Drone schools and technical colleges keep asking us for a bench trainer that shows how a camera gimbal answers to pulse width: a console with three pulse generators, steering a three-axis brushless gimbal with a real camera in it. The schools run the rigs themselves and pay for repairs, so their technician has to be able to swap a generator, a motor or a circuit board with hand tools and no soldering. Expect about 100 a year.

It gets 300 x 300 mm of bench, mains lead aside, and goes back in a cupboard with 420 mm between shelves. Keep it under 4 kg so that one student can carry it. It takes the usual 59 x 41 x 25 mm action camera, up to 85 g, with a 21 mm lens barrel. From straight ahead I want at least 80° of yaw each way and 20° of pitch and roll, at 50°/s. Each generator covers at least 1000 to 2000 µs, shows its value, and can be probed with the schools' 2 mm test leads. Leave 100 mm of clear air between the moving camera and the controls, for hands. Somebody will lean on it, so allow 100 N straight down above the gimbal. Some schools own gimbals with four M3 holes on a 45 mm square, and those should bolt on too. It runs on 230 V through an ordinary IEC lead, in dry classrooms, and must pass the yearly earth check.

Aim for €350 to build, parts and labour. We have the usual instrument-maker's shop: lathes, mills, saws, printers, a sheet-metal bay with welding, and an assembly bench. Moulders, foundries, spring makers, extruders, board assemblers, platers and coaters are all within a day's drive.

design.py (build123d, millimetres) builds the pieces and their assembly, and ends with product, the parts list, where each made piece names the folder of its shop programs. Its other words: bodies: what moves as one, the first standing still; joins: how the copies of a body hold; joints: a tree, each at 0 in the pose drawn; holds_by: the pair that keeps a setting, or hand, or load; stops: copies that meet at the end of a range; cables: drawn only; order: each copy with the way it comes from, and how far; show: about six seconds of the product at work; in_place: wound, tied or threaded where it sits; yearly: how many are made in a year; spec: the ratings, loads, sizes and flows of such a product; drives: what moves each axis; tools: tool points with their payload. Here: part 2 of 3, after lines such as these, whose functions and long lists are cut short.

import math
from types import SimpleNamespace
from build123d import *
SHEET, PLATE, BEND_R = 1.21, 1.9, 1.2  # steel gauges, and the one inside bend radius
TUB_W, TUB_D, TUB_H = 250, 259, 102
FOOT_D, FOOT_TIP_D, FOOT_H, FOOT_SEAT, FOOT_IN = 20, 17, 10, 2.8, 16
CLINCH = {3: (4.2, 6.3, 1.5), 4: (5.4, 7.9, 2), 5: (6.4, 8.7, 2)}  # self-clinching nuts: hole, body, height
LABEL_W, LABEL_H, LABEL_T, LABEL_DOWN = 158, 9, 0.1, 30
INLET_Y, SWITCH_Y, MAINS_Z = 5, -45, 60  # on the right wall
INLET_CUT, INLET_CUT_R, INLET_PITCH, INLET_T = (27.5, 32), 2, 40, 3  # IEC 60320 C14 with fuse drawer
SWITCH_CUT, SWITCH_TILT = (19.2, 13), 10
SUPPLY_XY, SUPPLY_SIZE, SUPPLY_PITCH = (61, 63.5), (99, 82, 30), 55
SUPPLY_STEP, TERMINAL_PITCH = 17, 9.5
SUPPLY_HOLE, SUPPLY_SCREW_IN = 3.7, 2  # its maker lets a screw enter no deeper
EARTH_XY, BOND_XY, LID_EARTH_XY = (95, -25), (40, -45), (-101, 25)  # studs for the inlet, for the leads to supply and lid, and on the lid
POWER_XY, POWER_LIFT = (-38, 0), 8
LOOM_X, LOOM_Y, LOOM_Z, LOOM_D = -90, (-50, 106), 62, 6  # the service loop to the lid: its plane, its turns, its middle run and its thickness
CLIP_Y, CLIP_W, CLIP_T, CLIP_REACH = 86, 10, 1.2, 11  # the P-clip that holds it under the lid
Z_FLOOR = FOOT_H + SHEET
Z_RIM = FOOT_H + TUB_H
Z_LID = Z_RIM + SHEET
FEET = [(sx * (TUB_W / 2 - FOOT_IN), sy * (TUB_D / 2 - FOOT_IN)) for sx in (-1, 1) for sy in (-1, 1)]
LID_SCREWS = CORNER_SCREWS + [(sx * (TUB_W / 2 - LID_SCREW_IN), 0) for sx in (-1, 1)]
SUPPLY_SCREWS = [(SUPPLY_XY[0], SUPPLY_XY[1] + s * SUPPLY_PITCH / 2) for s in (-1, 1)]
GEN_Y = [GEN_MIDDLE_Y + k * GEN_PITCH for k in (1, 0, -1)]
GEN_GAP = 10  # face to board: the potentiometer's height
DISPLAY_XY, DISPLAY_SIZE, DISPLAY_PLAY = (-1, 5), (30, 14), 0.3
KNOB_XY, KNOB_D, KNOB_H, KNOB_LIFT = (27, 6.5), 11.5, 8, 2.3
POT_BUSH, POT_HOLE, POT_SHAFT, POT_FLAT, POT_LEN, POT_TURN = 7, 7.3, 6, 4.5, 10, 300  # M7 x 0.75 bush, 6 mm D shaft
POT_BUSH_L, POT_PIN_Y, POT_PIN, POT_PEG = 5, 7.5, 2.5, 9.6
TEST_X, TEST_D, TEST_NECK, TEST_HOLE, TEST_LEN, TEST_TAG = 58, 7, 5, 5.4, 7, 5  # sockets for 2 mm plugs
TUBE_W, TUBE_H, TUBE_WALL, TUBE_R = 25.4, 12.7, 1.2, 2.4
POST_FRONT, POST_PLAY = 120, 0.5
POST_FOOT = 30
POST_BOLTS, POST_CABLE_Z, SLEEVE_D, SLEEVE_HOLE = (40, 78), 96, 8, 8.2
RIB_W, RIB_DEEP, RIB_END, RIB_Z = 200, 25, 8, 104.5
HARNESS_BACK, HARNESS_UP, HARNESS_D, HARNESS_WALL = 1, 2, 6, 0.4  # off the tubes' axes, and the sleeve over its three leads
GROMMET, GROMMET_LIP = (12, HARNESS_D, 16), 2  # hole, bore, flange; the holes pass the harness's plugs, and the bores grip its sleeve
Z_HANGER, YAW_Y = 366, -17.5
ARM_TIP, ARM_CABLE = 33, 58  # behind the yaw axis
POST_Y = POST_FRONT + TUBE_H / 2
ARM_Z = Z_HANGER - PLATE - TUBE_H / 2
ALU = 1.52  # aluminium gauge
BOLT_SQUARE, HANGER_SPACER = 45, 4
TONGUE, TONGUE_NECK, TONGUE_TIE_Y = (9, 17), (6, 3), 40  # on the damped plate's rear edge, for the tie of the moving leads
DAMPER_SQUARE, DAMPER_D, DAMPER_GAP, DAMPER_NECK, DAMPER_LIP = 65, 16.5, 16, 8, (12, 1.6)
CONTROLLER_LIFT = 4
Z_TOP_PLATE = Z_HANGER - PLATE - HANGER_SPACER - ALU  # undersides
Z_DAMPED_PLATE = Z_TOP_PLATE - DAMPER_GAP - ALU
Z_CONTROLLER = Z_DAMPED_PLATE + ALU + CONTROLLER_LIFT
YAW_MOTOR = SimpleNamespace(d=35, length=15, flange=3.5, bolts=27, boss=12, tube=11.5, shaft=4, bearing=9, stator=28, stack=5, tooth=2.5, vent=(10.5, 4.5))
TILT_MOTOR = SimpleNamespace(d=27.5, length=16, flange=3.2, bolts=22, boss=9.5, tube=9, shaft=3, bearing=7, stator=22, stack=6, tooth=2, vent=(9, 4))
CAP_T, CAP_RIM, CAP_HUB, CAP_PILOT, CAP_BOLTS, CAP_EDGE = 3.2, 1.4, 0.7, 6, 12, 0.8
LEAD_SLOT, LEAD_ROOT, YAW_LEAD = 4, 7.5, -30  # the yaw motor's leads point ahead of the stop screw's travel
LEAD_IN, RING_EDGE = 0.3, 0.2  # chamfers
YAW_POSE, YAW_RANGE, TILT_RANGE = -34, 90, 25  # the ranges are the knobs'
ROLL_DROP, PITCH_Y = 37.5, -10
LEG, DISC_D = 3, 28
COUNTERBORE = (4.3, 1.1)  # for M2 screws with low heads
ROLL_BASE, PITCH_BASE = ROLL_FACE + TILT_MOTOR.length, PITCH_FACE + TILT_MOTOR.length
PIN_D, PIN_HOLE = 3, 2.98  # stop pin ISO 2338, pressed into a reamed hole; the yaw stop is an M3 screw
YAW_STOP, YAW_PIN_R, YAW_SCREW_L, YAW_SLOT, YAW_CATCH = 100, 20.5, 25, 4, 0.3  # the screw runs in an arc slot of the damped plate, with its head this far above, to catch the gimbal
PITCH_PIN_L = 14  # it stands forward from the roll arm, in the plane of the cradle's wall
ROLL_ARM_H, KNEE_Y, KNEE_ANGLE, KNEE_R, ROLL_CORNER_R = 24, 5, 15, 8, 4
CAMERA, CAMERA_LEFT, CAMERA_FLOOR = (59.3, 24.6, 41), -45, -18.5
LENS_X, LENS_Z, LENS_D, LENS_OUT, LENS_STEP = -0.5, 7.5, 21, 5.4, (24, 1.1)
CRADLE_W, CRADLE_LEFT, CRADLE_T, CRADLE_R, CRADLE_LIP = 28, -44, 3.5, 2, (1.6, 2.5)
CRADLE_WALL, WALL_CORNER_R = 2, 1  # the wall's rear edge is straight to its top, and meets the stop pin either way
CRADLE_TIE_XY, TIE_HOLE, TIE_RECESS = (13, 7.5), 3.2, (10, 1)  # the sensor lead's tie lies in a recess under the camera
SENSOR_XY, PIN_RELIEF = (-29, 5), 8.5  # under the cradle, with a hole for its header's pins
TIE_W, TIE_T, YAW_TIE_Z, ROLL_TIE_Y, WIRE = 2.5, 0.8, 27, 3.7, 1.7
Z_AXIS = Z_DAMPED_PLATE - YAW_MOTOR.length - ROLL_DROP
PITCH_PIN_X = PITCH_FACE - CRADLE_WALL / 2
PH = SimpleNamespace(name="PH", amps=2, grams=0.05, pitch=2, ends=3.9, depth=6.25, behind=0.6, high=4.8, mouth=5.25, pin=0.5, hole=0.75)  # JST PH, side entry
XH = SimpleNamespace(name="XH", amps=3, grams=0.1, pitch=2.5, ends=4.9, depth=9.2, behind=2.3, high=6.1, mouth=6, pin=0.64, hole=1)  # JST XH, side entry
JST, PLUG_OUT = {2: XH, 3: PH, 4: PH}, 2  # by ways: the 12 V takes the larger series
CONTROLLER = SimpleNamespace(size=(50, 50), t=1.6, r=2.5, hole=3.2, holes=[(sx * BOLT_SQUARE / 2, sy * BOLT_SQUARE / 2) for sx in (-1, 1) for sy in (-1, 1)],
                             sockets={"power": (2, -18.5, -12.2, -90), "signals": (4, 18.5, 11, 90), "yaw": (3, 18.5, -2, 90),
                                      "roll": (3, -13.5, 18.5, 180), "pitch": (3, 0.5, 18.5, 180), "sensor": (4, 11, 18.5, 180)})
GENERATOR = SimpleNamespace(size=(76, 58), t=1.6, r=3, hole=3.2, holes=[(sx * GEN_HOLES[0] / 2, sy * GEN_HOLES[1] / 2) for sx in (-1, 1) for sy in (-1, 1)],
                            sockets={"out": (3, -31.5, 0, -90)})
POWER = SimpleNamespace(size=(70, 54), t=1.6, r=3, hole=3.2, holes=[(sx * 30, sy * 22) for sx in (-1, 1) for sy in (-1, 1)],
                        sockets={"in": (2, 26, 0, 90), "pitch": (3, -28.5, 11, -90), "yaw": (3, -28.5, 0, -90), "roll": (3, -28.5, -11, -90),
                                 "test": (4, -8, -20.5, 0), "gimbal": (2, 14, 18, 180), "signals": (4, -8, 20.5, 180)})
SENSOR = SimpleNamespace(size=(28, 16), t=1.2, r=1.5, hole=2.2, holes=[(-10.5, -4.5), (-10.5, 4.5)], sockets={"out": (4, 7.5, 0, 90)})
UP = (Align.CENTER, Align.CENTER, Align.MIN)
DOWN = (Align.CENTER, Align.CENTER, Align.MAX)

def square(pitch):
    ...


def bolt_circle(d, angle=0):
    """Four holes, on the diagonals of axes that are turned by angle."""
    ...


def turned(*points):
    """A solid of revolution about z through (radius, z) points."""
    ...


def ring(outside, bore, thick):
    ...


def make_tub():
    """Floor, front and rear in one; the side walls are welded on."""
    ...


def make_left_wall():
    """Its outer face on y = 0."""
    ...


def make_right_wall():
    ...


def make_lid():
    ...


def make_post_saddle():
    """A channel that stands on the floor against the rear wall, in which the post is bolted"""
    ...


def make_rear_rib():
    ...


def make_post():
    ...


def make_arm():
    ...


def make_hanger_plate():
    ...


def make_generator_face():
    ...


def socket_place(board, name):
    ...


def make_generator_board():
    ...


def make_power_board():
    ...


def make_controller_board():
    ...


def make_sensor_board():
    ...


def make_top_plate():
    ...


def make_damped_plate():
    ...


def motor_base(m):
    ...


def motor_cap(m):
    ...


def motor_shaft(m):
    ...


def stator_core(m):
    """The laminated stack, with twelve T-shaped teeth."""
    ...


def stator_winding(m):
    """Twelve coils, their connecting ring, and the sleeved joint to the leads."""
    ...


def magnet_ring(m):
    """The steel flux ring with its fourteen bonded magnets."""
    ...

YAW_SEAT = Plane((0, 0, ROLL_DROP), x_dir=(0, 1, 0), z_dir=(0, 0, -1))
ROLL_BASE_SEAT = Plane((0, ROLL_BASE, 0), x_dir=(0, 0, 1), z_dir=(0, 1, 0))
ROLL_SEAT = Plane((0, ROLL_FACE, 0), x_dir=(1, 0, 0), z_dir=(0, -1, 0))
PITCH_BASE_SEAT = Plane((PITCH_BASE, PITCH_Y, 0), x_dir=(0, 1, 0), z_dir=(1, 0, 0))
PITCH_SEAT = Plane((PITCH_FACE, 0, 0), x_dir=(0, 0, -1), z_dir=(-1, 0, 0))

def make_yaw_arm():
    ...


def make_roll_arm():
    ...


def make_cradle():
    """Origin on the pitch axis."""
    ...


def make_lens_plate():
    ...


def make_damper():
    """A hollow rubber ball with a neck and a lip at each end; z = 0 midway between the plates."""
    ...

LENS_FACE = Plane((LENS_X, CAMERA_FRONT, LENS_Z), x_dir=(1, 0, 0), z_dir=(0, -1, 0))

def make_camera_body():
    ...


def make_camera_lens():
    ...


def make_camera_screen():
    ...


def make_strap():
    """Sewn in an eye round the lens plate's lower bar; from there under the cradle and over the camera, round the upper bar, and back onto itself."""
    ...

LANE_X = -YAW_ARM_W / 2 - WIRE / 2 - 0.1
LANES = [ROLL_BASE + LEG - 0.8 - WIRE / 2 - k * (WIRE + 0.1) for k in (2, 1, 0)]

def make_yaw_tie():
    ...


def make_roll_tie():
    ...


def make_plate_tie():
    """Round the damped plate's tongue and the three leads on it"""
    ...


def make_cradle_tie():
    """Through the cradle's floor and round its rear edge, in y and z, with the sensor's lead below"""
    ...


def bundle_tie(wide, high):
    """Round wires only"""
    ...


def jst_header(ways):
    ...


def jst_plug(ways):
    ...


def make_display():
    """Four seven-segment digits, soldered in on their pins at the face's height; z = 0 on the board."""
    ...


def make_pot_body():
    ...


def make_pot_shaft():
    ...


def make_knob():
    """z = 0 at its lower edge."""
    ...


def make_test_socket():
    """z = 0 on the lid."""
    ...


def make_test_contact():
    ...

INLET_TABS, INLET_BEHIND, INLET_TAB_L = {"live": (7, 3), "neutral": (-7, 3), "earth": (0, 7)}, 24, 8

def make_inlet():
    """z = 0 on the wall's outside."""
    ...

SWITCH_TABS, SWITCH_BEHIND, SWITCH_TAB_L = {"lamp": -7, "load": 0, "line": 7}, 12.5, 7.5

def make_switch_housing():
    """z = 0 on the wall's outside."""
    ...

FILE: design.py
def make_switch_rocker():
    """In the housing's coordinates, switched off."""
    r, top, slope = SWITCH_CUT[0] / 2 - 1.3, 1.3, math.tan(math.radians(SWITCH_TILT))
    on, off = (Plane(Location((s * 0.55 * r, 0, top + 0.55 * r * slope), (0, -s * SWITCH_TILT, 0))) for s in (1, -1))
    with BuildPart() as level:
        with BuildSketch(Plane.XZ):
            Circle(r)
            Polygon((0, top), (-r, top + r * slope), (-r, -2), (r, -2), (r, top + r * slope), align=None, mode=Mode.INTERSECT)
        extrude(amount=SWITCH_CUT[1] / 2 - 1, both=True)
        Cylinder(0.6, SWITCH_CUT[1] - 0.9, rotation=(90, 0, 0))
        with BuildSketch(on):
            Rectangle(0.4 * r, 0.6)
        extrude(amount=-0.2, mode=Mode.SUBTRACT)
        with BuildSketch(off):
            Circle(0.2 * r)
            Circle(0.2 * r - 0.5, mode=Mode.SUBTRACT)
        extrude(amount=-0.2, mode=Mode.SUBTRACT)
    with BuildPart() as rocker:
        with Locations(Location((0, 0, 1), (0, -SWITCH_TILT, 0))):
            add(level.part)
    return rocker.part


RECEPTACLE, RECEPTACLE_BARREL = (2.2, 5.6, 6), (3, 9)  # DIN 46247, for tabs 4.8 x 0.8


def make_receptacle():
    """z = 0 at the tab's tip; the wire leaves toward -z."""
    with BuildPart() as receptacle:
        with Locations((0, 0, -1)):
            Box(*RECEPTACLE[:2], RECEPTACLE[2] + 1, align=UP)
            Cylinder(RECEPTACLE_BARREL[0] / 2, RECEPTACLE_BARREL[1] - 1, align=DOWN)
        Box(0.75, 4.8, RECEPTACLE[2], align=UP, mode=Mode.SUBTRACT)  # its springs close tighter than the tab
    return receptacle.part


def make_receptacle_sleeve():
    (thick, wide, long), (d, barrel) = RECEPTACLE, RECEPTACLE_BARREL
    with BuildPart() as sleeve:
        with BuildSketch(Plane.XY.offset(-2)):
            RectangleRounded(thick + 1.8, wide + 1.8, 1)
        extrude(amount=long + 3)
        with Locations((0, 0, -2)):
            Cylinder(d / 2 + 0.8, barrel + 1, align=DOWN)
        with Locations((0, 0, -1)):
            Box(thick, wide, long + 2, align=UP, mode=Mode.SUBTRACT)
            Cylinder(d / 2, barrel + 2, align=DOWN, mode=Mode.SUBTRACT)
    return sleeve.part


TERMINAL_X, TERMINAL_Z = SUPPLY_SIZE[0] / 2 - SUPPLY_STEP / 2, SUPPLY_SIZE[2] - 13
TERMINALS = {name: 3 - SUPPLY_SIZE[1] / 2 + (k + 0.5) * TERMINAL_PITCH for k, name in enumerate(("plus", "minus", "earth", "neutral", "live"))}


def make_supply():
    """The terminals lie at +x"""
    long, wide, high = SUPPLY_SIZE
    with BuildPart() as supply:
        with Locations((-SUPPLY_STEP / 2, 0, 0)):
            Box(long - SUPPLY_STEP, wide, high, align=UP)
        Box(long, wide, 1.5, align=UP)
        with Locations((TERMINAL_X - 1, TERMINALS["earth"], 0)):
            Box(SUPPLY_STEP - 2, 5 * TERMINAL_PITCH + 1.5, TERMINAL_Z, align=UP)
            with GridLocations(0, TERMINAL_PITCH, 1, 6):
                Box(SUPPLY_STEP - 2, 1.5, high - 5, align=UP)
        with Locations(*[(TERMINAL_X, y, TERMINAL_Z) for y in TERMINALS.values()]):
            Cylinder(2.7, 2.5, align=UP)
            with Locations((0, 0, 2.5)):
                Box(4.6, 1, 1.6, mode=Mode.SUBTRACT)
        with Locations((-SUPPLY_STEP / 2, 0, high)), GridLocations(8, 8, 8, 8):
            Cylinder(2.5, 2, mode=Mode.SUBTRACT)
        with GridLocations(SUPPLY_PITCH, 0, 2, 1):
            Cylinder(3 / 2, SUPPLY_SCREW_IN + 0.5, align=UP, mode=Mode.SUBTRACT)
    return supply.part


def make_terminal_cover():
    long, wide, high = SUPPLY_SIZE
    with BuildPart() as cover:
        with Locations((long / 2, TERMINALS["earth"], high - 0.5)):
            Box(SUPPLY_STEP, 5 * TERMINAL_PITCH + 1.5, 1.2, align=(Align.MAX, Align.CENTER, Align.MAX))
            Box(1.2, 5 * TERMINAL_PITCH + 1.5, 7, align=(Align.MAX, Align.CENTER, Align.MAX))
    return cover.part


LUG_T, LUG_BARREL, LUG_REACH, STUD_FLANGE, LUG_SEAT = 0.75, 3.3, 11, 1, 2


def make_ring_terminal():
    with BuildPart() as terminal:
        with BuildSketch():
            Circle(4)
            Rectangle(6.8, 2.8, align=(Align.MIN, Align.CENTER))
            Circle(4.3 / 2, mode=Mode.SUBTRACT)
        extrude(amount=LUG_T)
        with BuildSketch(Plane.YZ.offset(LUG_REACH)):
            with Locations((0, LUG_BARREL / 2)):
                Circle(LUG_BARREL / 2)
                Circle(LUG_BARREL / 2 - LUG_T, mode=Mode.SUBTRACT)
        extrude(amount=-4.8)
    return terminal.part


def make_weld_stud():
    return turned((0, 0), (2.75, 0), (2.75, STUD_FLANGE), (1.77, STUD_FLANGE), (1.77, 2), (2, 2), (2, 9.6), (1.6, 10), (0, 10))


def grommet(hole, bore, flange, panel):
    """The panel lies from z = 0 down."""
    lip = GROMMET_LIP
    with BuildPart() as part:
        with Locations((0, 0, lip / 2), (0, 0, -panel - lip / 2)):
            Cylinder(flange / 2, lip)
        fillet(part.edges(), 0.4 * lip)
        Cylinder(hole / 2, panel, align=DOWN)
        Cylinder(bore / 2, 4 * (panel + lip), mode=Mode.SUBTRACT)
    return part.part


HARNESS_TIE_Y = POST_FRONT - PLATE - GROMMET_LIP - TIE_W / 2


def make_harness_sleeve():
    """Over the harness from outside one grommet to outside the other; the origin is its corner in the mitre"""
    down, along = ARM_Z + HARNESS_UP - POST_CABLE_Z, POST_Y + HARNESS_BACK - YAW_Y - ARM_CABLE
    ahead, below = POST_Y + HARNESS_BACK - HARNESS_TIE_Y + TIE_W, HARNESS_UP + TUBE_H / 2 + GROMMET_LIP + 1
    with BuildPart() as sleeve:
        with BuildLine(Plane.YZ):
            FilletPolyline((-ahead, -down), (0, -down), (0, 0), (-along, 0), (-along, -below), radius=6)
        with BuildSketch(Plane((0, -ahead, -down), x_dir=(1, 0, 0), z_dir=(0, 1, 0))):
            Circle(HARNESS_D / 2)
            Circle(HARNESS_D / 2 - HARNESS_WALL, mode=Mode.SUBTRACT)
        sweep()
    return sleeve.part


def make_loom_clip():
    """A P-clip: the loom runs along y, and the legs lie on z = 0"""
    r, end = LOOM_D / 2, CLIP_REACH + CLIP_W / 2
    with BuildPart() as clip:
        with BuildSketch(Plane.XZ):
            with Locations((0, r + CLIP_T)):
                Circle(r + CLIP_T)
            Rectangle(end, 2 * CLIP_T + 0.1, align=(Align.MIN, Align.MIN))
            with Locations((0, r + CLIP_T)):
                Circle(r, mode=Mode.SUBTRACT)
            with Locations((0, CLIP_T)):
                Rectangle(end, 0.1, align=(Align.MIN, Align.MIN), mode=Mode.SUBTRACT)
        extrude(amount=CLIP_W / 2, both=True)
        fillet(clip.edges().filter_by(Axis.Z).group_by(Axis.X)[-1], 0.4 * CLIP_W)
        with Locations((CLIP_REACH, 0, 0)):
            Cylinder(4.4 / 2, LOOM_D, mode=Mode.SUBTRACT)
    return clip.part


def make_tube_plug():
    with BuildPart() as plug:
        with BuildSketch():
            RectangleRounded(TUBE_W, TUBE_H, TUBE_R)
        extrude(amount=1.5)
        with BuildSketch():
            RectangleRounded(TUBE_W - 2 * TUBE_WALL + 0.08, TUBE_H - 2 * TUBE_WALL + 0.08, TUBE_R - TUBE_WALL + 0.04)
            RectangleRounded(TUBE_W - 4 * TUBE_WALL, TUBE_H - 4 * TUBE_WALL, 0.5, mode=Mode.SUBTRACT)
        extrude(amount=-7)
    return plug.part


def make_foot():
    with BuildPart() as foot:
        Cone(FOOT_TIP_D / 2, FOOT_D / 2, FOOT_H, align=DOWN)
        fillet(foot.edges().group_by(Axis.Z)[0], 1.1)
        Cylinder(4.3 / 2, FOOT_H, align=DOWN, mode=Mode.SUBTRACT)
        with Locations((0, 0, -FOOT_SEAT)):
            Cylinder(9 / 2, FOOT_H, align=DOWN, mode=Mode.SUBTRACT)
            Cylinder(10.6 / 2, 1, align=UP, mode=Mode.SUBTRACT)  # its washer is moulded in
    return foot.part


def make_foot_washer():
    with BuildPart() as washer:
        with Locations((0, 0, -FOOT_SEAT)):
            Cylinder(10.6 / 2, 1, align=UP)
            Cylinder(4.3 / 2, 1, align=UP, mode=Mode.SUBTRACT)
    return washer.part


def make_label():
    with BuildPart() as label:
        Box(LABEL_W, LABEL_T, LABEL_H, align=(Align.CENTER, Align.MAX, Align.CENTER))
    return label.part


# ================================================================ bought: fasteners; a screw's shank points to -z from the face that bears
def shank(d, length):
    return [(0, -length), (0.38 * d, -length), (d / 2, 0.12 * d - length)]


def socket_screw(d, length, head, key):
    """head: (radius, z) points from the shank to the top; key: across flats."""
    blank = turned(*shank(d, length), *head, (0, head[-1][1]))
    with BuildPart() as screw:
        add(blank)
        with BuildSketch(Plane.XY.offset(head[-1][1])):
            RegularPolygon(key / 2, 6, major_radius=False)
        extrude(amount=-0.55 * key, mode=Mode.SUBTRACT)
    return screw.part


def cap_screw(d, length, across, high, key):
    return socket_screw(d, length, [(d / 2, 0), (across / 2, 0), (across / 2, high - 0.1 * d), (across / 2 - 0.1 * d, high)], key)


def cross_screw(d, length, across, high):
    """A pan or wafer head with a cross recess."""
    with BuildPart() as screw:
        with BuildSketch(Plane.XZ):
            with BuildLine():
                Polyline((0, high), *shank(d, length), (d / 2, 0), (across / 2, 0), (across / 2, 0.42 * high))
                TangentArc((0, high), (across / 2, 0.42 * high), tangent=(1, 0))
            make_face()
        revolve(axis=Axis.Z)
        with BuildSketch(Plane.XZ, Plane.YZ):
            Polygon((-0.55 * d, high), (-0.12 * d, high - 0.55 * d), (0.12 * d, high - 0.55 * d), (0.55 * d, high), align=None)
        extrude(amount=0.1 * d, both=True, mode=Mode.SUBTRACT)
    return screw.part


def pan_screw(d, length):
    return cross_screw(d, length, *{2: (4, 1.6), 3: (5.6, 2.4), 4: (8, 3.1)}[d])


def hexagon(d, flats, high):
    """A nut."""
    r, c = 0.58 * flats, 0.045 * flats
    blank = turned((d / 2, 0), (flats / 2, 0), (r, c), (r, high - c), (flats / 2, high), (d / 2, high))
    with BuildPart() as nut:
        with BuildSketch():
            RegularPolygon(flats / 2, 6, major_radius=False)
        extrude(amount=high)
        add(blank, mode=Mode.INTERSECT)
    return nut.part


def make_standoff():
    flats = 5.5
    with BuildPart() as standoff:
        Cylinder(0.59 * flats, GEN_GAP, align=UP)
        chamfer(standoff.edges().filter_by(GeomType.CIRCLE), 0.08 * flats)
        with BuildSketch():
            RegularPolygon(flats / 2, 6, major_radius=False, rotation=30)
        extrude(amount=GEN_GAP, mode=Mode.INTERSECT)
        Cylinder(3 / 2, GEN_GAP, align=UP, mode=Mode.SUBTRACT)
    return standoff.part


def dowel(length):
    r, c = PIN_D / 2, LEAD_IN
    return turned((0, 0), (r - c, 0), (r, c), (r, length - c), (r - c, length), (0, length))


def clinch_nut(d):
    hole, body, high = CLINCH[d]
    return turned((d / 2, -0.9), (hole / 2, -0.9), (hole / 2, 0), (body / 2, 0), (body / 2, high), (d / 2, high))


def spring_washer(outside, section):
    with BuildPart() as washer:
        Cylinder(outside / 2, section, align=UP)
        Cylinder(outside / 2 - section, section, align=UP, mode=Mode.SUBTRACT)
        with Locations(Location((outside / 2, 0, section / 2), (30, 0, 0))):
            Box(outside / 2, 0.25, 4 * section, mode=Mode.SUBTRACT)
    return washer.part


# ================================================================ places
FLIP = Rot(180, 0, 0)
WORLD = Pos()
AXIS = Pos(0, YAW_Y, 0)
HANGER = AXIS * Pos(0, 0, Z_HANGER)
GIMBAL = AXIS * Pos(0, 0, Z_AXIS) * Rot(0, 0, YAW_POSE)
CRADLE = GIMBAL * Pos(0, PITCH_Y, 0)
CRANK = GIMBAL * Pos(PITCH_BASE + LEG, KNEE_Y, 0) * Rot(0, 0, KNEE_ANGLE)  # y runs back along the crank's outer face
YAW_STATOR = AXIS * Pos(0, 0, Z_DAMPED_PLATE) * Rot(0, 0, YAW_LEAD) * FLIP
YAW_ROTOR = GIMBAL * YAW_SEAT.location * Pos(0, 0, -YAW_MOTOR.length)
TILT = [GIMBAL * ROLL_BASE_SEAT.location * FLIP, GIMBAL * PITCH_BASE_SEAT.location * FLIP]  # roll, pitch
MOTOR_SCREWS = [seat * Pos(x, y, deep) for seat, d, deep in ((YAW_STATOR * FLIP, YAW_MOTOR.bolts, ALU), (GIMBAL * ROLL_BASE_SEAT.location, TILT_MOTOR.bolts, LEG - COUNTERBORE[1]),
                                                             (GIMBAL * PITCH_BASE_SEAT.location, TILT_MOTOR.bolts, LEG - COUNTERBORE[1]), (CRADLE * PITCH_SEAT.location, CAP_BOLTS, CRADLE_WALL))
                for x, y in bolt_circle(d)]
ROTOR_SCREWS = [GIMBAL * seat.location * Pos(x, y, LEG) for seat in (YAW_SEAT, ROLL_SEAT) for x, y in bolt_circle(CAP_BOLTS)]
RIGHT_WALL = Plane.YZ.offset(TUB_W / 2).location
INLET = RIGHT_WALL * Pos(INLET_Y, MAINS_Z)
SWITCH = RIGHT_WALL * Pos(SWITCH_Y, MAINS_Z) * Rot(0, 0, 90)
SUPPLY = Pos(*SUPPLY_XY, Z_FLOOR) * Rot(0, 0, -90)
TABS = {**{name: INLET * Pos(x, y, -INLET_BEHIND - INLET_TAB_L) for name, (x, y) in INLET_TABS.items()},
        **{name: SWITCH * Pos(x, 0, -SWITCH_BEHIND - SWITCH_TAB_L) for name, x in SWITCH_TABS.items()}}
MAINS_WIRE = 2.2
MAINS_TIE = SUPPLY * Pos(TERMINAL_X + 29, TERMINALS["neutral"] + MAINS_WIRE / 2, TERMINAL_Z + 1.3 + MAINS_WIRE / 2)
DC_WIRE = 1.6
DC_TIE = Pos(SUPPLY_XY[0] + TERMINALS["plus"] - 7, POWER_XY[1], Z_FLOOR + TERMINAL_Z + 1.3)
LOOM_CLIP = Pos(LOOM_X, CLIP_Y, Z_RIM - STUD_FLANGE) * Rot(0, 180, 0)
CLIP_STUD = LOOM_CLIP * Pos(CLIP_REACH, 0, -STUD_FLANGE)
CLIP_TOP = LOOM_CLIP * Pos(CLIP_REACH, 0, 2 * CLIP_T + 0.1)
STUDS = [Pos(*EARTH_XY, Z_FLOOR), Pos(*BOND_XY, Z_FLOOR), Pos(*LID_EARTH_XY, Z_RIM) * FLIP]
LUG_SEATS = [stud * Pos(0, 0, STUD_FLANGE + LUG_SEAT) for stud in STUDS]
LUGS = [LUG_SEATS[0] * Rot(0, 0, 180), LUG_SEATS[1] * Rot(0, 0, 90), LUG_SEATS[1] * Pos(0, 0, LUG_T) * Rot(0, 0, -90), LUG_SEATS[2] * Rot(0, 0, -90)]
LUG_TOPS = [seat * Pos(0, 0, count * LUG_T) for seat, count in zip(LUG_SEATS, (1, 2, 1))]
GENERATORS = [Pos(0, y, Z_RIM - SHEET - GEN_GAP - GENERATOR.t) for y in GEN_Y]
POTS = [place * Pos(*KNOB_XY, GENERATOR.t) for place in GENERATORS]
RED, BLACK = ([Pos(side * TEST_X, y, Z_LID) for y in GEN_Y] for side in (-1, 1))
POWER_AT = Pos(*POWER_XY, FOOT_H + POWER_LIFT)
CONTROLLER_AT = AXIS * Pos(0, 0, Z_CONTROLLER)
SENSOR_AT = CRADLE * Pos(*SENSOR_XY, CAMERA_FLOOR - CRADLE_T) * FLIP
BOARDS = {"Power board-1": (POWER, POWER_AT), "Controller board-1": (CONTROLLER, CONTROLLER_AT), "Sensor board-1": (SENSOR, SENSOR_AT),
          **{f"Generator board-{k + 1}": (GENERATOR, place) for k, place in enumerate(GENERATORS)}}
PORTS = {ways: [(copy, name) for copy, (board, _) in BOARDS.items() for name in board.sockets if board.sockets[name][0] == ways] for ways in (2, 3, 4)}


def port(copy, name):
    board, place = BOARDS[copy]
    return place * socket_place(board, name)


def placed(piece, places):
    return [place * piece for place in places]


def over(place, points, z=0):
    return [place * Pos(x, y, z) for x, y in points]


if __name__ == "__main__":
    m3_nut, m4_clinch, m2_cap, m3_pan, m3_lock = hexagon(3, 5.5, 2.4), clinch_nut(4), cap_screw(2, 5, 4, COUNTERBORE[1], 1.3), pan_screw(3, 5), spring_washer(5.6, 1)
    hanger_bolts = over(HANGER, square(BOLT_SQUARE))
    post_bolts = [Pos(0, POST_FRONT, z) * Rot(-90, 0, 0) for z in POST_BOLTS]
    inlet_bolts = over(INLET, [(-INLET_PITCH / 2, 0), (INLET_PITCH / 2, 0)])
    generator_posts = [at for place in GENERATORS for at in over(place, GENERATOR.holes)]
    assembly = Compound(children=[
        Pos(0, 0, FOOT_H) * make_tub(),  # Tub-1
        Pos(-TUB_W / 2, 0, FOOT_H) * Rot(0, 0, -90) * make_left_wall(),  # Left wall-1
        Pos(TUB_W / 2, 0, FOOT_H) * Rot(0, 0, 90) * make_right_wall(),  # Right wall-1
        Pos(0, 0, Z_RIM) * make_lid(),  # Lid-1
        Pos(0, POST_FRONT, Z_FLOOR) * make_post_saddle(),  # Post saddle-1
        Pos(0, TUB_D / 2 - SHEET, RIB_Z) * make_rear_rib(),  # Rear rib-1
        Pos(0, POST_Y, POST_FOOT) * make_post(),  # Post-1
        Pos(0, YAW_Y + ARM_TIP, ARM_Z) * make_arm(),  # Arm-1
        HANGER * Pos(0, 0, -PLATE) * make_hanger_plate(),  # Hanger plate-1
        Pos(0, YAW_Y + ARM_TIP, ARM_Z) * Rot(90, 0, 0) * make_tube_plug(),  # Tube plug-1
        Pos(0, POST_FRONT - PLATE, POST_CABLE_Z) * Rot(90, 0, 0) * grommet(*GROMMET, PLATE + TUBE_WALL),  # Post grommet-1
        Pos(0, YAW_Y + ARM_CABLE, ARM_Z - TUBE_H / 2) * FLIP * grommet(*GROMMET, TUBE_WALL),  # Arm grommet-1
        *placed(clinch_nut(5), [at * Pos(0, 0, -PLATE) * FLIP for at in post_bolts]),  # Saddle nut
        *placed(ring(SLEEVE_D, 5.3, TUBE_H - TUBE_WALL), [at * Pos(0, 0, TUBE_WALL) for at in post_bolts]),  # Post sleeve
        *placed(ring(10, 5.3, 1), [at * Pos(0, 0, TUBE_H) for at in post_bolts]),  # Post washer
        *placed(socket_screw(5, 20, [(2.5, 0), (4.75, 0), (4.75, 0.4), (4.3, 1.1), (3.2, 2.1), (1.9, 2.75)], 3), [at * Pos(0, 0, TUBE_H + 1) for at in post_bolts]),  # Post screw
        *placed(m4_clinch, [at * FLIP for at in over(WORLD, LID_SCREWS, Z_RIM - SHEET)]),  # Rim nut
        *placed(pan_screw(4, 6), over(WORLD, LID_SCREWS, Z_LID)),  # Lid screw
        *placed(m4_clinch, over(WORLD, FEET, Z_FLOOR)),  # Floor nut
        *placed(make_foot(), over(WORLD, FEET, FOOT_H)),  # Foot
        *placed(make_foot_washer(), over(WORLD, FEET, FOOT_H)),  # Foot washer
        *placed(pan_screw(4, 8), [at * FLIP for at in over(WORLD, FEET, FOOT_H - FOOT_SEAT)]),  # Foot screw
        Pos(0, -TUB_D / 2, Z_RIM - LABEL_DOWN) * make_label(),  # Notice label-1
        INLET * make_inlet(),  # Mains inlet-1
        *placed(clinch_nut(3), [at * Pos(0, 0, -SHEET) * FLIP for at in inlet_bolts]),  # Inlet nut
        *placed(socket_screw(3, 8, [(1.5, -1.86), (3.36, 0)], 2), [at * Pos(0, 0, INLET_T) for at in inlet_bolts]),  # Inlet screw
        SWITCH * make_switch_housing(),  # Switch housing-1
        SWITCH * Pos(0, 0, 1) * Rot(0, 2 * SWITCH_TILT, 0) * Pos(0, 0, -1) * make_switch_rocker(),  # Switch rocker-1
        *placed(make_receptacle(), TABS.values()),  # Receptacle
        *placed(make_receptacle_sleeve(), TABS.values()),  # Receptacle sleeve
        MAINS_TIE * Rot(0, 90, 0) * bundle_tie(2 * MAINS_WIRE + 0.2, 2 * MAINS_WIRE + 0.2),  # Mains tie-1
        DC_TIE * Rot(0, 90, 0) * bundle_tie(DC_WIRE + 0.2, XH.pitch + DC_WIRE + 0.2),  # DC tie-1
        *placed(bundle_tie(LOOM_D, LOOM_D), [Pos(LOOM_X, y, LOOM_Z) * Rot(90, 0, 0) for y in (LOOM_Y[0] + 30, LOOM_Y[1] - 30)]),  # Loom tie
        CLIP_STUD * make_weld_stud(),  # Loom stud-1
        LOOM_CLIP * make_loom_clip(),  # Loom clip-1
        CLIP_TOP * ring(9, 4.3, 0.8),  # Loom washer-1
        CLIP_TOP * Pos(0, 0, 0.8) * hexagon(4, 7, 3.2),  # Loom nut-1
        Pos(0, HARNESS_TIE_Y, POST_CABLE_Z) * Rot(90, 0, 0) * bundle_tie(HARNESS_D, HARNESS_D),  # Harness tie-1
        Pos(0, POST_Y + HARNESS_BACK, ARM_Z + HARNESS_UP) * make_harness_sleeve(),  # Harness sleeve-1
        SUPPLY * make_supply(),  # Power supply-1
        SUPPLY * make_terminal_cover(),  # Terminal cover-1
        *placed(pan_screw(3, 4), [at * FLIP for at in over(WORLD, SUPPLY_SCREWS, FOOT_H - 1)]),  # Supply screw
        *placed(m3_lock, over(WORLD, SUPPLY_SCREWS, FOOT_H - 1)),  # Supply lock washer
        *placed(make_weld_stud(), STUDS),  # Earth stud
        *placed(ring(9, 4.3, LUG_SEAT), [stud * Pos(0, 0, STUD_FLANGE) for stud in STUDS]),  # Earth contact washer
        *placed(make_ring_terminal(), LUGS),  # Earth ring terminal
        *placed(spring_washer(7, 1.2), LUG_TOPS),  # Earth lock washer
        *placed(hexagon(4, 7, 3.2), [at * Pos(0, 0, 1.2) for at in LUG_TOPS]),  # Earth nut
        *placed(ring(CLINCH[3][0], 3, POWER_LIFT), over(POWER_AT, POWER.holes, -POWER_LIFT)),  # Floor standoff
        POWER_AT * make_power_board(),  # Power board-1
        *placed(m3_pan, over(POWER_AT, POWER.holes, POWER.t)),  # Power board screw
        *placed(make_generator_face(), [Pos(0, y, Z_RIM - SHEET) for y in GEN_Y]),  # Generator face
        *placed(make_generator_board(), GENERATORS),  # Generator board
        *placed(make_standoff(), [at * Pos(0, 0, GENERATOR.t) for at in generator_posts]),  # Generator standoff
        *placed(cross_screw(3, 6, 7, 1.3), [at * Pos(0, 0, GENERATOR.t + GEN_GAP + 2 * SHEET) for at in generator_posts]),  # Face screw
        *placed(m3_pan, [at * FLIP for at in generator_posts]),  # Generator board screw
        *placed(make_display(), [place * Pos(*DISPLAY_XY, GENERATOR.t) for place in GENERATORS]),  # Display
        *placed(make_pot_body(), POTS),  # Potentiometer body
        *placed(make_pot_shaft(), POTS),  # Potentiometer shaft
        *placed(ring(13, POT_BUSH + 0.2, 0.4), [place * Pos(0, 0, GEN_GAP + SHEET) for place in POTS]),  # Potentiometer washer
        *placed(hexagon(POT_BUSH, 9, 1.6), [place * Pos(0, 0, GEN_GAP + SHEET + 0.4) for place in POTS]),  # Potentiometer nut
        *placed(make_knob(), [place * Pos(0, 0, GEN_GAP + SHEET + KNOB_LIFT) for place in POTS]),  # Knob
        *placed(make_test_socket(), RED),  # Signal socket
        *placed(make_test_socket(), BLACK),  # Ground socket
        *placed(make_test_contact(), RED + BLACK),  # Socket contact
        *placed(hexagon(TEST_NECK, 7, 2), [place * Pos(0, 0, -SHEET - 2) for place in RED + BLACK]),  # Socket nut
        *placed(jst_header(2), [port(*p) for p in PORTS[2]]),  # Header 2-way
        *placed(jst_header(3), [port(*p) for p in PORTS[3]]),  # Header 3-way
        *placed(jst_header(4), [port(*p) for p in PORTS[4]]),  # Header 4-way
        *placed(jst_plug(2), [port(*p) for p in PORTS[2]]),  # Plug 2-way
        *placed(jst_plug(3), [port(*p) for p in PORTS[3]]),  # Plug 3-way
        *placed(jst_plug(4), [port(*p) for p in PORTS[4]]),  # Plug 4-way
        *placed(ring(7, 3.2, 0.5), hanger_bolts),  # Hanger washer
        *placed(m3_lock, [at * Pos(0, 0, 0.5) for at in hanger_bolts]),  # Hanger lock washer
        *placed(cap_screw(3, 12, 5.5, 3, 2.5), [at * Pos(0, 0, 1.5) for at in hanger_bolts]),  # Hanger screw
        *placed(ring(6, 3.2, HANGER_SPACER), over(AXIS, square(BOLT_SQUARE), Z_TOP_PLATE + ALU)),  # Hanger spacer
        *placed(m3_nut, over(AXIS, square(BOLT_SQUARE), Z_TOP_PLATE - 2.4)),  # Hanger nut
        AXIS * Pos(0, 0, Z_TOP_PLATE) * make_top_plate(),  # Top plate-1
        *placed(make_damper(), over(AXIS, square(DAMPER_SQUARE), Z_TOP_PLATE - DAMPER_GAP / 2)),  # Damper ball
        AXIS * Pos(0, 0, Z_DAMPED_PLATE) * make_damped_plate(),  # Damped plate-1
        CONTROLLER_AT * make_controller_board(),  # Controller board-1
        *placed(ring(6, 3.2, CONTROLLER_LIFT), over(CONTROLLER_AT, CONTROLLER.holes, -CONTROLLER_LIFT)),  # Controller spacer
        *placed(pan_screw(3, 10), over(CONTROLLER_AT, CONTROLLER.holes, CONTROLLER.t)),  # Controller screw
        *placed(m3_nut, over(AXIS, CONTROLLER.holes, Z_DAMPED_PLATE - 2.4)),  # Controller nut
        YAW_STATOR * motor_base(YAW_MOTOR),  # Yaw motor base-1
        YAW_STATOR * stator_core(YAW_MOTOR),  # Yaw stator-1
        YAW_STATOR * stator_winding(YAW_MOTOR),  # Yaw winding-1
        YAW_ROTOR * magnet_ring(YAW_MOTOR),  # Yaw magnet ring-1
        YAW_ROTOR * motor_cap(YAW_MOTOR),  # Yaw motor cap-1
        YAW_ROTOR * motor_shaft(YAW_MOTOR),  # Yaw motor shaft-1
        *placed(motor_base(TILT_MOTOR), TILT),  # Tilt motor base
        *placed(stator_core(TILT_MOTOR), TILT),  # Tilt stator
        *placed(stator_winding(TILT_MOTOR), TILT),  # Tilt winding
        *placed(magnet_ring(TILT_MOTOR), TILT),  # Tilt magnet ring
        *placed(motor_cap(TILT_MOTOR), TILT),  # Tilt motor cap
        *placed(motor_shaft(TILT_MOTOR), TILT),  # Tilt motor shaft
        *placed(m2_cap, MOTOR_SCREWS),  # Motor screw
        *placed(cap_screw(2, 6, 4, COUNTERBORE[1], 1.3), ROTOR_SCREWS),  # Rotor screw
        GIMBAL * make_yaw_arm(),  # Yaw arm-1
        GIMBAL * make_roll_arm(),  # Roll arm-1
        CRADLE * make_cradle(),  # Cradle-1
        GIMBAL * Pos(0, YAW_PIN_R, ROLL_DROP + YAW_MOTOR.length + ALU + YAW_CATCH) * socket_screw(3, YAW_SCREW_L, [(1.5, 0), (2.85, 0), (2.85, 0.25), (2.6, 0.65), (1.9, 1.25), (1.2, 1.65)], 2),  # Yaw stop screw-1
        GIMBAL * Pos(0, YAW_PIN_R, ROLL_DROP - LEG) * FLIP * m3_nut,  # Yaw stop nut-1
        GIMBAL * ROLL_SEAT.location * Pos(PITCH_PIN_X, 0, 0) * dowel(PITCH_PIN_L),  # Pitch stop pin-1
        AXIS * Pos(0, TONGUE_TIE_Y, Z_DAMPED_PLATE) * Rot(90, 0, 0) * make_plate_tie(),  # Plate cable tie-1
        CRADLE * Plane.YZ.offset(CRADLE_TIE_XY[0]).location * make_cradle_tie(),  # Cradle cable tie-1
        GIMBAL * Pos(0, 0, YAW_TIE_Z) * make_yaw_tie(),  # Yaw cable tie-1
        CRANK * Pos(0, ROLL_TIE_Y, 0) * Rot(90, 0, 0) * make_roll_tie(),  # Roll cable tie-1
        SENSOR_AT * make_sensor_board(),  # Sensor board-1
        *placed(pan_screw(2, 4), over(SENSOR_AT, SENSOR.holes, SENSOR.t)),  # Sensor screw
        CRADLE * make_camera_body(),  # Camera body-1
        CRADLE * LENS_FACE.location * make_camera_lens(),  # Camera lens-1
        CRADLE * make_camera_screen(),  # Camera screen-1
        CRADLE * LENS_FACE.location * Pos(0, 0, LENS_STEP[1]) * make_lens_plate(),  # Lens plate-1
        CRADLE * Pos(LENS_X, 0, 0) * make_strap(),  # Strap-1
    ])


# ================================================================ product
def spot(place, x=0, y=0, z=0):
    return (place * Pos(x, y, z)).position


def way(place, x=0, y=0, z=0):
    return spot(place, x, y, z) - place.position


def copies(name, count, first=1):
    return [f"{name}-{k}" for k in range(first, first + count)]


def connector(kind, copy, name):
    ways = BOARDS[copy][0].sockets[name][0]
    return f"{kind} {ways}-way-{PORTS[ways].index((copy, name)) + 1}"

def wire_end(copy, name, out, pin=0):
    """Where a wire leaves its plug, and a point straight out from there."""
    place, s = port(copy, name), JST[BOARDS[copy][0].sockets[name][0]]
    return [spot(place, pin * s.pitch, -s.depth - PLUG_OUT - far, s.high / 2) for far in (0, out)]


def lead(d, finish, bend, **runs):
    """A cable through corners that are rounded with the radius bend; runs: the corners on each body, in order."""
    corners = [(body.replace("_", " "), Vector(p)) for body, points in runs.items() for p in points]
    legs = [b[1] - a[1] for a, b in zip(corners, corners[1:])]
    through = [[*corners[0], legs[0].normalized()]]
    for k, (body, p) in enumerate(corners[1:-1]):
        a, b = legs[k], legs[k + 1]
        cut = min(bend * math.tan(math.radians(a.get_angle(b)) / 2), a.length / (1 if k == 0 else 2), b.length / (1 if k == len(legs) - 2 else 2))
        through += [[body, p - a.normalized() * cut, a.normalized()], [body, p + b.normalized() * cut, b.normalized()]]
    through.append([*corners[-1], legs[-1].normalized()])
    return {"d": d, "finish": finish, "through": [now for before, now in zip([None] + through, through) if not before or (now[1] - before[1]).length > 0.2]}


def wires(count, bundle):
    """The single wires of a bundle, side by side."""
    d = round(bundle["d"] / (1 + 1 / math.sin(math.pi / count)), 1)
    across, last, strands = Vector(0, 0, 1), bundle["through"][0][2], [[] for _ in range(count)]
    for body, point, along in bundle["through"]:
        across, last = across - (last + along) * (across.dot(along) / (1 + last.dot(along))), along
        for k, strand in enumerate(strands):
            strand.append([body, point + across.rotate(Axis((0, 0, 0), along), 360 * k / count) * (bundle["d"] - d) / 2, along])
    return [{**bundle, "d": d, "through": strand} for strand in strands]


def harness(x):
    """From the post's grommet up the post, along the arm, and down through the arm's grommet."""
    y, z = POST_Y + HARNESS_BACK, ARM_Z + HARNESS_UP
    return [(x, POST_FRONT - 25, POST_CABLE_Z), (x, y, POST_CABLE_Z), (x, y, z), (x, YAW_Y + ARM_CABLE, z), (x, YAW_Y + ARM_CABLE, ARM_Z - 16)]


def supply_lead(name, finish, pin):
    """From its terminal through the tie that keeps it from the mains terminals, should it come loose."""
    start, tied = terminal(name, 0)[0], spot(DC_TIE, -5, pin * XH.pitch)
    return lead(DC_WIRE, finish, 5, frame=[start, (start.X, tied.Y, tied.Z), tied, *wire_end("Power board-1", "in", 5, pin)[::-1]])


def power_lead(finish, pin, sag):
    z = -15.2 + 1.5 * pin
    start, end = wire_end("Power board-1", "gimbal", 20, pin), wire_end("Controller board-1", "power", 5, pin)
    loop = [spot(HANGER, -17 - pin, 36, z - 1), spot(HANGER, -24.8, 25.8, z), spot(HANGER, -30.5, 15, z - 1 - sag), spot(HANGER, -32.5, 1, z - 2.5 - sag)]
    return lead(1.4, finish, 5, frame=[*start, *harness(-1.1 + 1.4 * pin), *loop, *end[::-1]])


def yaw_loop(name, lane):
    """From the controller's rear edge to the tie on the damped plate's tongue, and in a slack loop behind the yaw motor to the tie on the yaw arm's left edge."""
    x, z = (lane - 1) * (WIRE + 0.1), Z_DAMPED_PLATE + ALU + WIRE / 2 + 0.05
    tongue = [spot(AXIS, x, TONGUE_TIE_Y - 4, z), spot(AXIS, x, TONGUE_TIE_Y + 9, z)]
    return dict(frame=[*wire_end("Controller board-1", name, 3.5), *tongue, spot(AXIS, x + 3, 60, z - 18), spot(GIMBAL, LANE_X - 6, 80 + 2 * lane, 36)],
                yaw_link=[spot(GIMBAL, LANE_X, 68 + 2 * lane, 17 + 2 * lane), spot(GIMBAL, LANE_X, LANES[lane], 42 + 3 * (2 - lane))])


def loom(across, up):
    """The service loop's corners for one wire: forward along the floor, up, back along the tub, up, and forward through the clip."""
    x, (front, back), low, top = LOOM_X + across, LOOM_Y, spot(POWER_AT, z=POWER.t + PH.high / 2).Z, spot(LOOM_CLIP, z=LOOM_D / 2 + CLIP_T).Z
    return [Vector(x, y + up, z) for y, z in ((front, low + up), (front, LOOM_Z - up), (back, LOOM_Z - up), (back, top + up))]


def along_lid(run, y):
    return Vector(run[-1].X, y, run[-1].Z)


def generator_lead(k, across, up):
    run, start, end = loom(across, up), wire_end("Power board-1", GEN_NAMES[k], 0)[0], wire_end(f"Generator board-{k + 1}", "out", 8.25)
    turn = Vector(0, 16, 0)
    return lead(2.2, "#c86a1e plastic", 7, frame=[start, Vector(run[0].X, start.Y, start.Z), *run, along_lid(run, GEN_Y[k] + turn.Y), end[1] + turn, *end[::-1]])


def test_lead(finish, pin, across, up, socket, leaves, *via):
    run, start = loom(across, up), wire_end("Power board-1", "test", 0, pin)[0]
    return lead(1.2, finish, 7, frame=[start, Vector(start.X, run[0].Y, run[0].Z), *run, along_lid(run, leaves), *via, *socket_tag(socket, 18)[::-1]])


def lid_earth():
    """The longest lead of the loom, so that it is the last to part."""
    run = loom(-1.1, 1.1)
    return lead(MAINS_WIRE, GREEN, 7, frame=[*lug(2, 40), (LOOM_X + 20, -96, run[0].Z), *run, along_lid(run, CLIP_Y - 12), *lug(3, 12)[::-1]])


def gimbal_lead(name, lane, finish, on_yaw, **further):
    loop = yaw_loop(name, lane)
    return wires(CONTROLLER.sockets[name][0], lead(WIRE, finish, 5.6, frame=loop["frame"], yaw_link=loop["yaw_link"] + on_yaw, **further))


def roll_loop(lane):
    """On down the yaw arm's edge, and slack round the roll motor."""
    y = LANES[lane]
    return [spot(GIMBAL, LANE_X, y, 13), spot(GIMBAL, -14 - 1.5 * lane, y - 5, 4), spot(GIMBAL, -15 - 1.5 * lane, y - 8, -18)]


def winding_end(place, out):
    return [spot(place, LEAD_ROOT + 3 + far, 0, 1.6) for far in (out, 0)]


def tab(name, out):
    """The end of a tab's receptacle, and a point straight out from it."""
    return [spot(TABS[name], z=-RECEPTACLE_BARREL[1] - far) for far in (0, out)]


def socket_tag(place, out):
    return [spot(place, z=-TEST_LEN - TEST_TAG - far) for far in (0, out)]


def terminal(name, out, lift=0):
    return [spot(SUPPLY, TERMINAL_X + 2.7 + far, TERMINALS[name], TERMINAL_Z + 1.3 + lift) for far in (0, out)]


def lug(k, out):
    return [spot(LUGS[k], LUG_REACH + far, 0, LUG_BARREL / 2) for far in (0, out)]


def motor_copies(size, k):
    """The fixed and the turning copies of the k-th motor of a size."""
    return [[f"{size} {name}-{k}" for name in names] for names in (("motor base", "stator", "winding"), ("motor cap", "motor shaft", "magnet ring"))]


def put(names, direction, travel):
    return {"put": [names] if isinstance(names, str) else names, "from": direction, "travel": travel}


def into_tub(name, x, y, lift):
    """Down through the tub's opening, outward under the rim, and into its hole."""
    return {"put": [name], "path": [[0, 0, lift], [-x / 4, -y / 4, 0], [0, 0, TUB_H]]}


def board_steps(copy):
    board, place = BOARDS[copy]
    return [{"put": [copy]}, put([connector("Header", copy, name) for name in board.sockets], way(place, z=1), 10)]


def plug_steps(copy, *names):
    return [put(connector("Plug", copy, name), way(port(copy, name), y=-1), 7) for name in names]


def generator_steps(k):
    board = f"Generator board-{k}"
    return [{"group": f"generator {k}", "steps": [
        *board_steps(board), put(f"Display-{k}", ABOVE, 10), put([f"Potentiometer body-{k}", f"Potentiometer shaft-{k}"], ABOVE, 10),
        put(copies("Generator standoff", 4, 4 * k - 3), ABOVE, 10), put(copies("Generator board screw", 4, 4 * k - 3), BELOW, 10), put(f"Generator face-{k}", ABOVE, 20),
        put(f"Potentiometer washer-{k}", ABOVE, 15), put(f"Potentiometer nut-{k}", ABOVE, 15), put(f"Knob-{k}", ABOVE, 15)]}]


def made(folder, material, finish):
    return {"folder": folder, "material": material, "finish": finish}


def bought(name, material, finish, grams, **more):
    return {"bought": name, "material": material, "finish": finish, "grams": grams, **more}


def thread(male, d, pitch, start, end, x=0, y=0):
    return {"male": male, "d": d, "pitch": pitch, "from": [x, y, start], "to": [x, y, end]}


def motor_pieces(size, m, name, grams):
    """grams: of base, stator, winding, magnet ring, cap and shaft."""
    return {f"{size} motor base": bought(name, "aluminium", BLACK_ANODISED, grams[0], threads=[thread(False, 2, 0.4, 0, m.flange, *at) for at in bolt_circle(m.bolts)]),
            f"{size} stator": bought(name, "electrical steel M270-35A", "dark grey paint", grams[1]),
            f"{size} winding": bought(name, "copper", "copper", grams[2]),
            f"{size} magnet ring": bought(name, "steel", "blackened steel", grams[3]),
            f"{size} motor cap": bought(name, "aluminium", BLACK_ANODISED, grams[4], threads=[thread(False, 2, 0.4, m.length, m.length - CAP_T, *at) for at in bolt_circle(CAP_BOLTS)]),
            f"{size} motor shaft": bought(name, "stainless steel 420", "stainless steel", grams[5])}


ABOVE, BELOW, LEFT, RIGHT, BEFORE, BEHIND = [0, 0, 1], [0, 0, -1], [-1, 0, 0], [1, 0, 0], [0, -1, 0], [0, 1, 0]
ACROSS, REARWARD = way(GIMBAL, x=1), way(GIMBAL, y=1)
WHITE, BLACK_ANODISED, GREEN = "#dcdedd paint", "black anodised", "#6fae2c plastic"
INLET_NAME = "IEC appliance inlet C14, 10 A, with fuse, screwed, 4.8 mm tabs"
SWITCH_NAME = "lit rocker switch 21 x 15, cut-out 19.2 x 13, 1-pole, 6 A, 230 V"
SUPPLY_NAME = "enclosed power supply 12 V 50 W, 4.2 A, 99 x 82 x 30"
POT_NAME = "PCB potentiometer 9 mm, 10k linear, M7 bush, D shaft 10"
SOCKET_NAME = "2 mm test socket, M5 x 0.5 neck, 5 A, 30 V"
CAMERA_NAME = "action camera 1080p, 59 x 41 x 25, with its own battery"
RECEPTACLE_NAME = "crimp receptacle 4.8 x 0.8, fully insulated, 0.5-1.5 mm2"
FOOT_NAME = "rubber foot 20 x 10, screw hole M4, 9 kg"
(YAW_FIXED, YAW_TURNS), (ROLL_FIXED, ROLL_TURNS), (PITCH_FIXED, PITCH_TURNS) = motor_copies("Yaw", 1), motor_copies("Tilt", 1), motor_copies("Tilt", 2)
CAMERA_COPIES = ["Camera body-1", "Camera lens-1", "Camera screen-1"]
GEN_NAMES = ("pitch", "yaw", "roll")
SENSOR_LEAD = (CRADLE_TIE_XY[1] + TIE_HOLE / 4 + WIRE / 2 + 0.15, CAMERA_FLOOR - CRADLE_T - WIRE / 2 - 0.05)  # y and z in the cradle's tie

product = {
    "name": "Drone gimbal training platform",
    "yearly": 100,
    "pieces": {
        "Tub": made("tub", "steel DC01", WHITE),
        "Left wall": made("left_wall", "steel DC01", WHITE),
        "Right wall": made("right_wall", "steel DC01", WHITE),
        "Lid": made("lid", "steel DC01", WHITE),
        "Post saddle": made("post_saddle", "steel DC01", WHITE),
        "Rear rib": made("rear_rib", "steel DC01", WHITE),
        "Post": made("post", "mild steel S235", WHITE),
        "Arm": made("arm", "mild steel S235", WHITE),
        "Hanger plate": made("hanger_plate", "structural steel S355", WHITE),
        "Generator face": made("generator_face", "aluminium 5052-H32", BLACK_ANODISED),
        "Top plate": made("top_plate", "aluminium 5052-H32", BLACK_ANODISED),
        "Damped plate": made("damped_plate", "aluminium 5052-H32", BLACK_ANODISED),
        "Lens plate": made("lens_plate", "aluminium 5052-H32", BLACK_ANODISED),
        "Yaw arm": made("yaw_arm", "aluminium 6061-T6", BLACK_ANODISED),
        "Roll arm": made("roll_arm", "aluminium 6061-T6", BLACK_ANODISED),
        "Cradle": made("cradle", "aluminium 6061-T6", BLACK_ANODISED),
        "Generator board": made("generator_board", "FR4", "black plastic"),
        "Power board": made("power_board", "FR4", "green plastic"),
        "Controller board": made("controller_board", "FR4", "black plastic"),
        "Sensor board": made("sensor_board", "FR4", "black plastic"),
        **motor_pieces("Yaw", YAW_MOTOR, "brushless gimbal motor 2805 with ball bearings and leads, 12 slots, 14 poles, 100 turns, 12 V, 12 ohm, 0.08 N m/A", (11, 10, 5, 11, 7.6, 2.5)),
        **motor_pieces("Tilt", TILT_MOTOR, "brushless gimbal motor 2206 with ball bearings and leads, 12 slots, 14 poles, 100 turns, 12 V, 15 ohm, 0.075 N m/A", (6, 7, 3.5, 8.5, 4.6, 1.4)),
        "Yaw stop screw": bought("button head socket screw M3 x 25, head 5.7 x 1.65, class 10.9", "steel", "blackened steel", 1.6, threads=[thread(True, 3, 0.5, 0, -YAW_SCREW_L)]),
        "Yaw stop nut": {"bought": "ISO4032 M3", "finish": "blackened steel"},  # jams the screw in the yaw arm's thread
        "Pitch stop pin": {"bought": f"ISO2338 {PIN_D}x{PITCH_PIN_L}"},
        "Damper ball": bought("gimbal damper ball 16.5 x 16, for 8 mm holes, 100 g", "silicone", "black rubber", 1.8),
        "Camera body": bought(CAMERA_NAME, "ABS", "#17181b plastic", 54),
        "Camera lens": bought(CAMERA_NAME, "glass", "#232838 plastic", 2),
        "Camera screen": bought(CAMERA_NAME, "glass", "#232838 plastic", 6),
        "Strap": bought("double-sided hook-and-loop strap 20 x 220", "fabric", "#1f3fc0 fabric", 1.9, flexible=True),
        **{name: bought("cable tie 2.5 x 100, nylon, 80 N", "pa66", "black plastic", 0.25, flexible=True)
           for name in ("Plate cable tie", "Yaw cable tie", "Roll cable tie", "Cradle cable tie", "Mains tie", "DC tie", "Harness tie", "Loom tie")},
        "Harness sleeve": bought("braided sleeving 6 mm, 360 long", "PET", "black plastic", 1.5, flexible=True),
        "Loom clip": bought("nylon P-clip 6 mm, 10 wide, M4, black", "pa6", "black plastic", 0.65, flexible=True),
        "Loom washer": {"bought": "ISO7089 M4"}, "Loom nut": {"bought": "ISO4032 M4"},
        "Tube plug": bought("tube end plug for tube 25.4 x 12.7 x 1.2", "HDPE", "white plastic", 0.9),
        "Post grommet": bought("split rubber grommet for a 12 mm hole, 12 x 6, 3 mm panel", "rubber", "black rubber", 1, flexible=True),
        "Arm grommet": bought("split rubber grommet for a 12 mm hole, 12 x 6, 1 mm panel", "rubber", "black rubber", 0.8, flexible=True),
        "Foot": bought(FOOT_NAME, "rubber", "black rubber", 2.79),
        "Foot washer": bought(FOOT_NAME, "zinc steel", "zinc steel", 0.58),
        "Notice label": bought("self-adhesive label tape 9 mm", "PET", "#f0f2f6 plastic", 0.2, flexible=True),
        "Mains inlet": bought(INLET_NAME, "pa6", "black plastic", 18),
        "Switch housing": bought(SWITCH_NAME, "pa66", "black plastic", 3.2),
        "Switch rocker": bought(SWITCH_NAME, "pc", "red plastic", 1.1),
        "Receptacle": bought(RECEPTACLE_NAME, "brass", "tin", 0.6),
        "Receptacle sleeve": bought(RECEPTACLE_NAME, "pa66", "red plastic", 0.3),
        "Power supply": bought(SUPPLY_NAME, "aluminium", "aluminium", 230, threads=[thread(False, 3, 0.5, 0, SUPPLY_SCREW_IN, s * SUPPLY_PITCH / 2) for s in (-1, 1)]),
        "Terminal cover": bought(SUPPLY_NAME, "pc", "clear", 1.5),
        **{name: bought("weld stud M4 x 10, ISO 13918 PT, steel 4.8, copper plated", "mild steel S235", "copper plated steel", 0.9, threads=[thread(True, 4, 0.7, 2, 10)])
           for name in ("Earth stud", "Loom stud")},
        "Earth contact washer": bought("brass contact washer 4.3 x 9 x 2", "brass", "brass", 0.83),
        "Earth ring terminal": bought("crimp ring terminal M4, bare, 0.5-1.5 mm2", "copper, tinned", "tin", 0.56),
        "Earth lock washer": bought("spring lock washer M4, DIN 7980, square section, 4.1 x 7 x 1.2", "zinc steel", "zinc steel", 0.2),
        "Display": bought("LED display, 4 digits, 7 segments, 0.36 in, red, common anode", "PC", "#c4141e plastic", 3.5),
        "Potentiometer body": bought(POT_NAME, "zinc steel", "zinc steel", 3, threads=[thread(True, POT_BUSH, 0.75, GEN_GAP + 0.5, GEN_GAP + POT_BUSH_L)]),
        "Potentiometer shaft": bought(POT_NAME, "aluminium", "aluminium", 0.8),
        "Potentiometer washer": bought("washer 7.2 x 13 x 0.4", "steel", "nickel", 0.3),
        "Potentiometer nut": bought("panel nut M7 x 0.75, 9 across flats", "brass", "nickel", 0.45, threads=[thread(False, POT_BUSH, 0.75, 0, 1.6)]),
        "Knob": bought("control knob for shaft 6 mm D, 11.5 x 8, black", "ABS", "black plastic", 0.7),
        "Signal socket": bought(SOCKET_NAME, "pa6", "red plastic", 0.15, threads=[thread(True, TEST_NECK, 0.5, -TEST_LEN, 0)]),
        "Ground socket": bought(SOCKET_NAME, "pa6", "black plastic", 0.15, threads=[thread(True, TEST_NECK, 0.5, -TEST_LEN, 0)]),
        "Socket contact": bought(SOCKET_NAME, "brass", "nickel", 0.4),
        "Socket nut": bought("panel nut M5 x 0.5, 7 across flats", "brass", "nickel", 0.35, threads=[thread(False, TEST_NECK, 0.5, 0, 2)]),
        **{f"{kind} {ways}-way": bought(f"JST {s.name} connector, {ways}-way, side entry, {s.amps} A", "pa66", colour if s is XH else "#d8d4c8 plastic", s.grams * ways)
           for kind, colour in (("Header", "black plastic"), ("Plug", "red plastic")) for ways, s in JST.items()},
        "Saddle nut": {"bought": "CLINCH M5"}, "Rim nut": {"bought": "CLINCH M4"}, "Floor nut": {"bought": "CLINCH M4"}, "Inlet nut": {"bought": "CLINCH M3"},
        "Floor standoff": {"bought": "STANDOFF M3x8"},
        "Post screw": {"bought": "ISO7380 M5x20"}, "Post washer": {"bought": "ISO7089 M5"},
        "Post sleeve": bought("steel spacer 5.3 x 8 x 11.5, zinc plated", "zinc steel", "zinc steel", 2.5),
        "Lid screw": {"bought": "ISO7045 M4x6"}, "Foot screw": {"bought": "ISO7045 M4x8"}, "Earth nut": {"bought": "ISO4032 M4"},
        "Inlet screw": {"bought": "ISO10642 M3x8", "finish": "blackened steel"}, "Supply screw": {"bought": "ISO7045 M3x4"},
        "Power board screw": {"bought": "ISO7045 M3x5"}, "Generator board screw": {"bought": "ISO7045 M3x5"},
        "Face screw": bought("wafer head screw M3 x 6, cross recess", "steel", "blackened steel", 0.6, threads=[thread(True, 3, 0.5, 0, -6)]),
        "Generator standoff": bought("hexagon standoff M3 x 10, female-female, 5.5 across flats, brass", "brass", "brass", 1.76, threads=[thread(False, 3, 0.5, 0, GEN_GAP)]),
        **{name: bought("spring lock washer M3, DIN 7980, square section, 3.1 x 5.6 x 1", "zinc steel", "zinc steel", 0.1) for name in ("Supply lock washer", "Hanger lock washer")},
        "Hanger screw": {"bought": "ISO4762 M3x12", "finish": "stainless steel"}, "Hanger washer": {"bought": "ISO7089 M3"}, "Hanger nut": {"bought": "ISO4032 M3"},
        "Hanger spacer": bought("round spacer M3 x 4, bore 3.2, outside 6, aluminium", "aluminium", "aluminium", 0.22),
        "Controller spacer": bought("round spacer M3 x 4, bore 3.2, outside 6, nylon", "pa6", "white plastic", 0.09),
        "Controller screw": bought("nylon pan head screw M3 x 10, cross recess", "pa6", "white plastic", 0.13, threads=[thread(True, 3, 0.5, 0, -10)]),
        "Controller nut": {"bought": "ISO4032 M3", "finish": "blackened steel"},  # jams the screw in the plate's thread
        # The motor, rotor, sensor, post and yaw stop screws and the loom's nut go on with medium thread locker.
        "Motor screw": bought("low head socket screw M2 x 5, head 4 x 1.1", "steel", "blackened steel", 0.2, threads=[thread(True, 2, 0.4, 0, -5)]),
        "Rotor screw": bought("low head socket screw M2 x 6, head 4 x 1.1", "steel", "blackened steel", 0.22, threads=[thread(True, 2, 0.4, 0, -6)]),
        "Sensor screw": {"bought": "ISO7045 M2x4"},
    },
    "bodies": {
        "frame": ["Tub-1"],
        "yaw link": [*YAW_TURNS, "Yaw arm-1", "Yaw stop screw-1", "Yaw stop nut-1", "Yaw cable tie-1", *copies("Rotor screw", 4), *copies("Motor screw", 4, 5), *ROLL_FIXED],
        "roll link": [*ROLL_TURNS, "Roll arm-1", "Pitch stop pin-1", "Roll cable tie-1", *copies("Rotor screw", 4, 5), *copies("Motor screw", 4, 9), *PITCH_FIXED],
        "pitch link": [*PITCH_TURNS, "Cradle-1", "Cradle cable tie-1", *copies("Motor screw", 4, 13), "Sensor board-1", *copies("Sensor screw", 2), connector("Header", "Sensor board-1", "out"),
                       connector("Plug", "Sensor board-1", "out"), *CAMERA_COPIES, "Lens plate-1", "Strap-1"],
        **{f"{name} knob": [f"Potentiometer shaft-{k}", f"Knob-{k}"] for k, name in enumerate(GEN_NAMES, 1)},
        "rocker": ["Switch rocker-1"],
    },
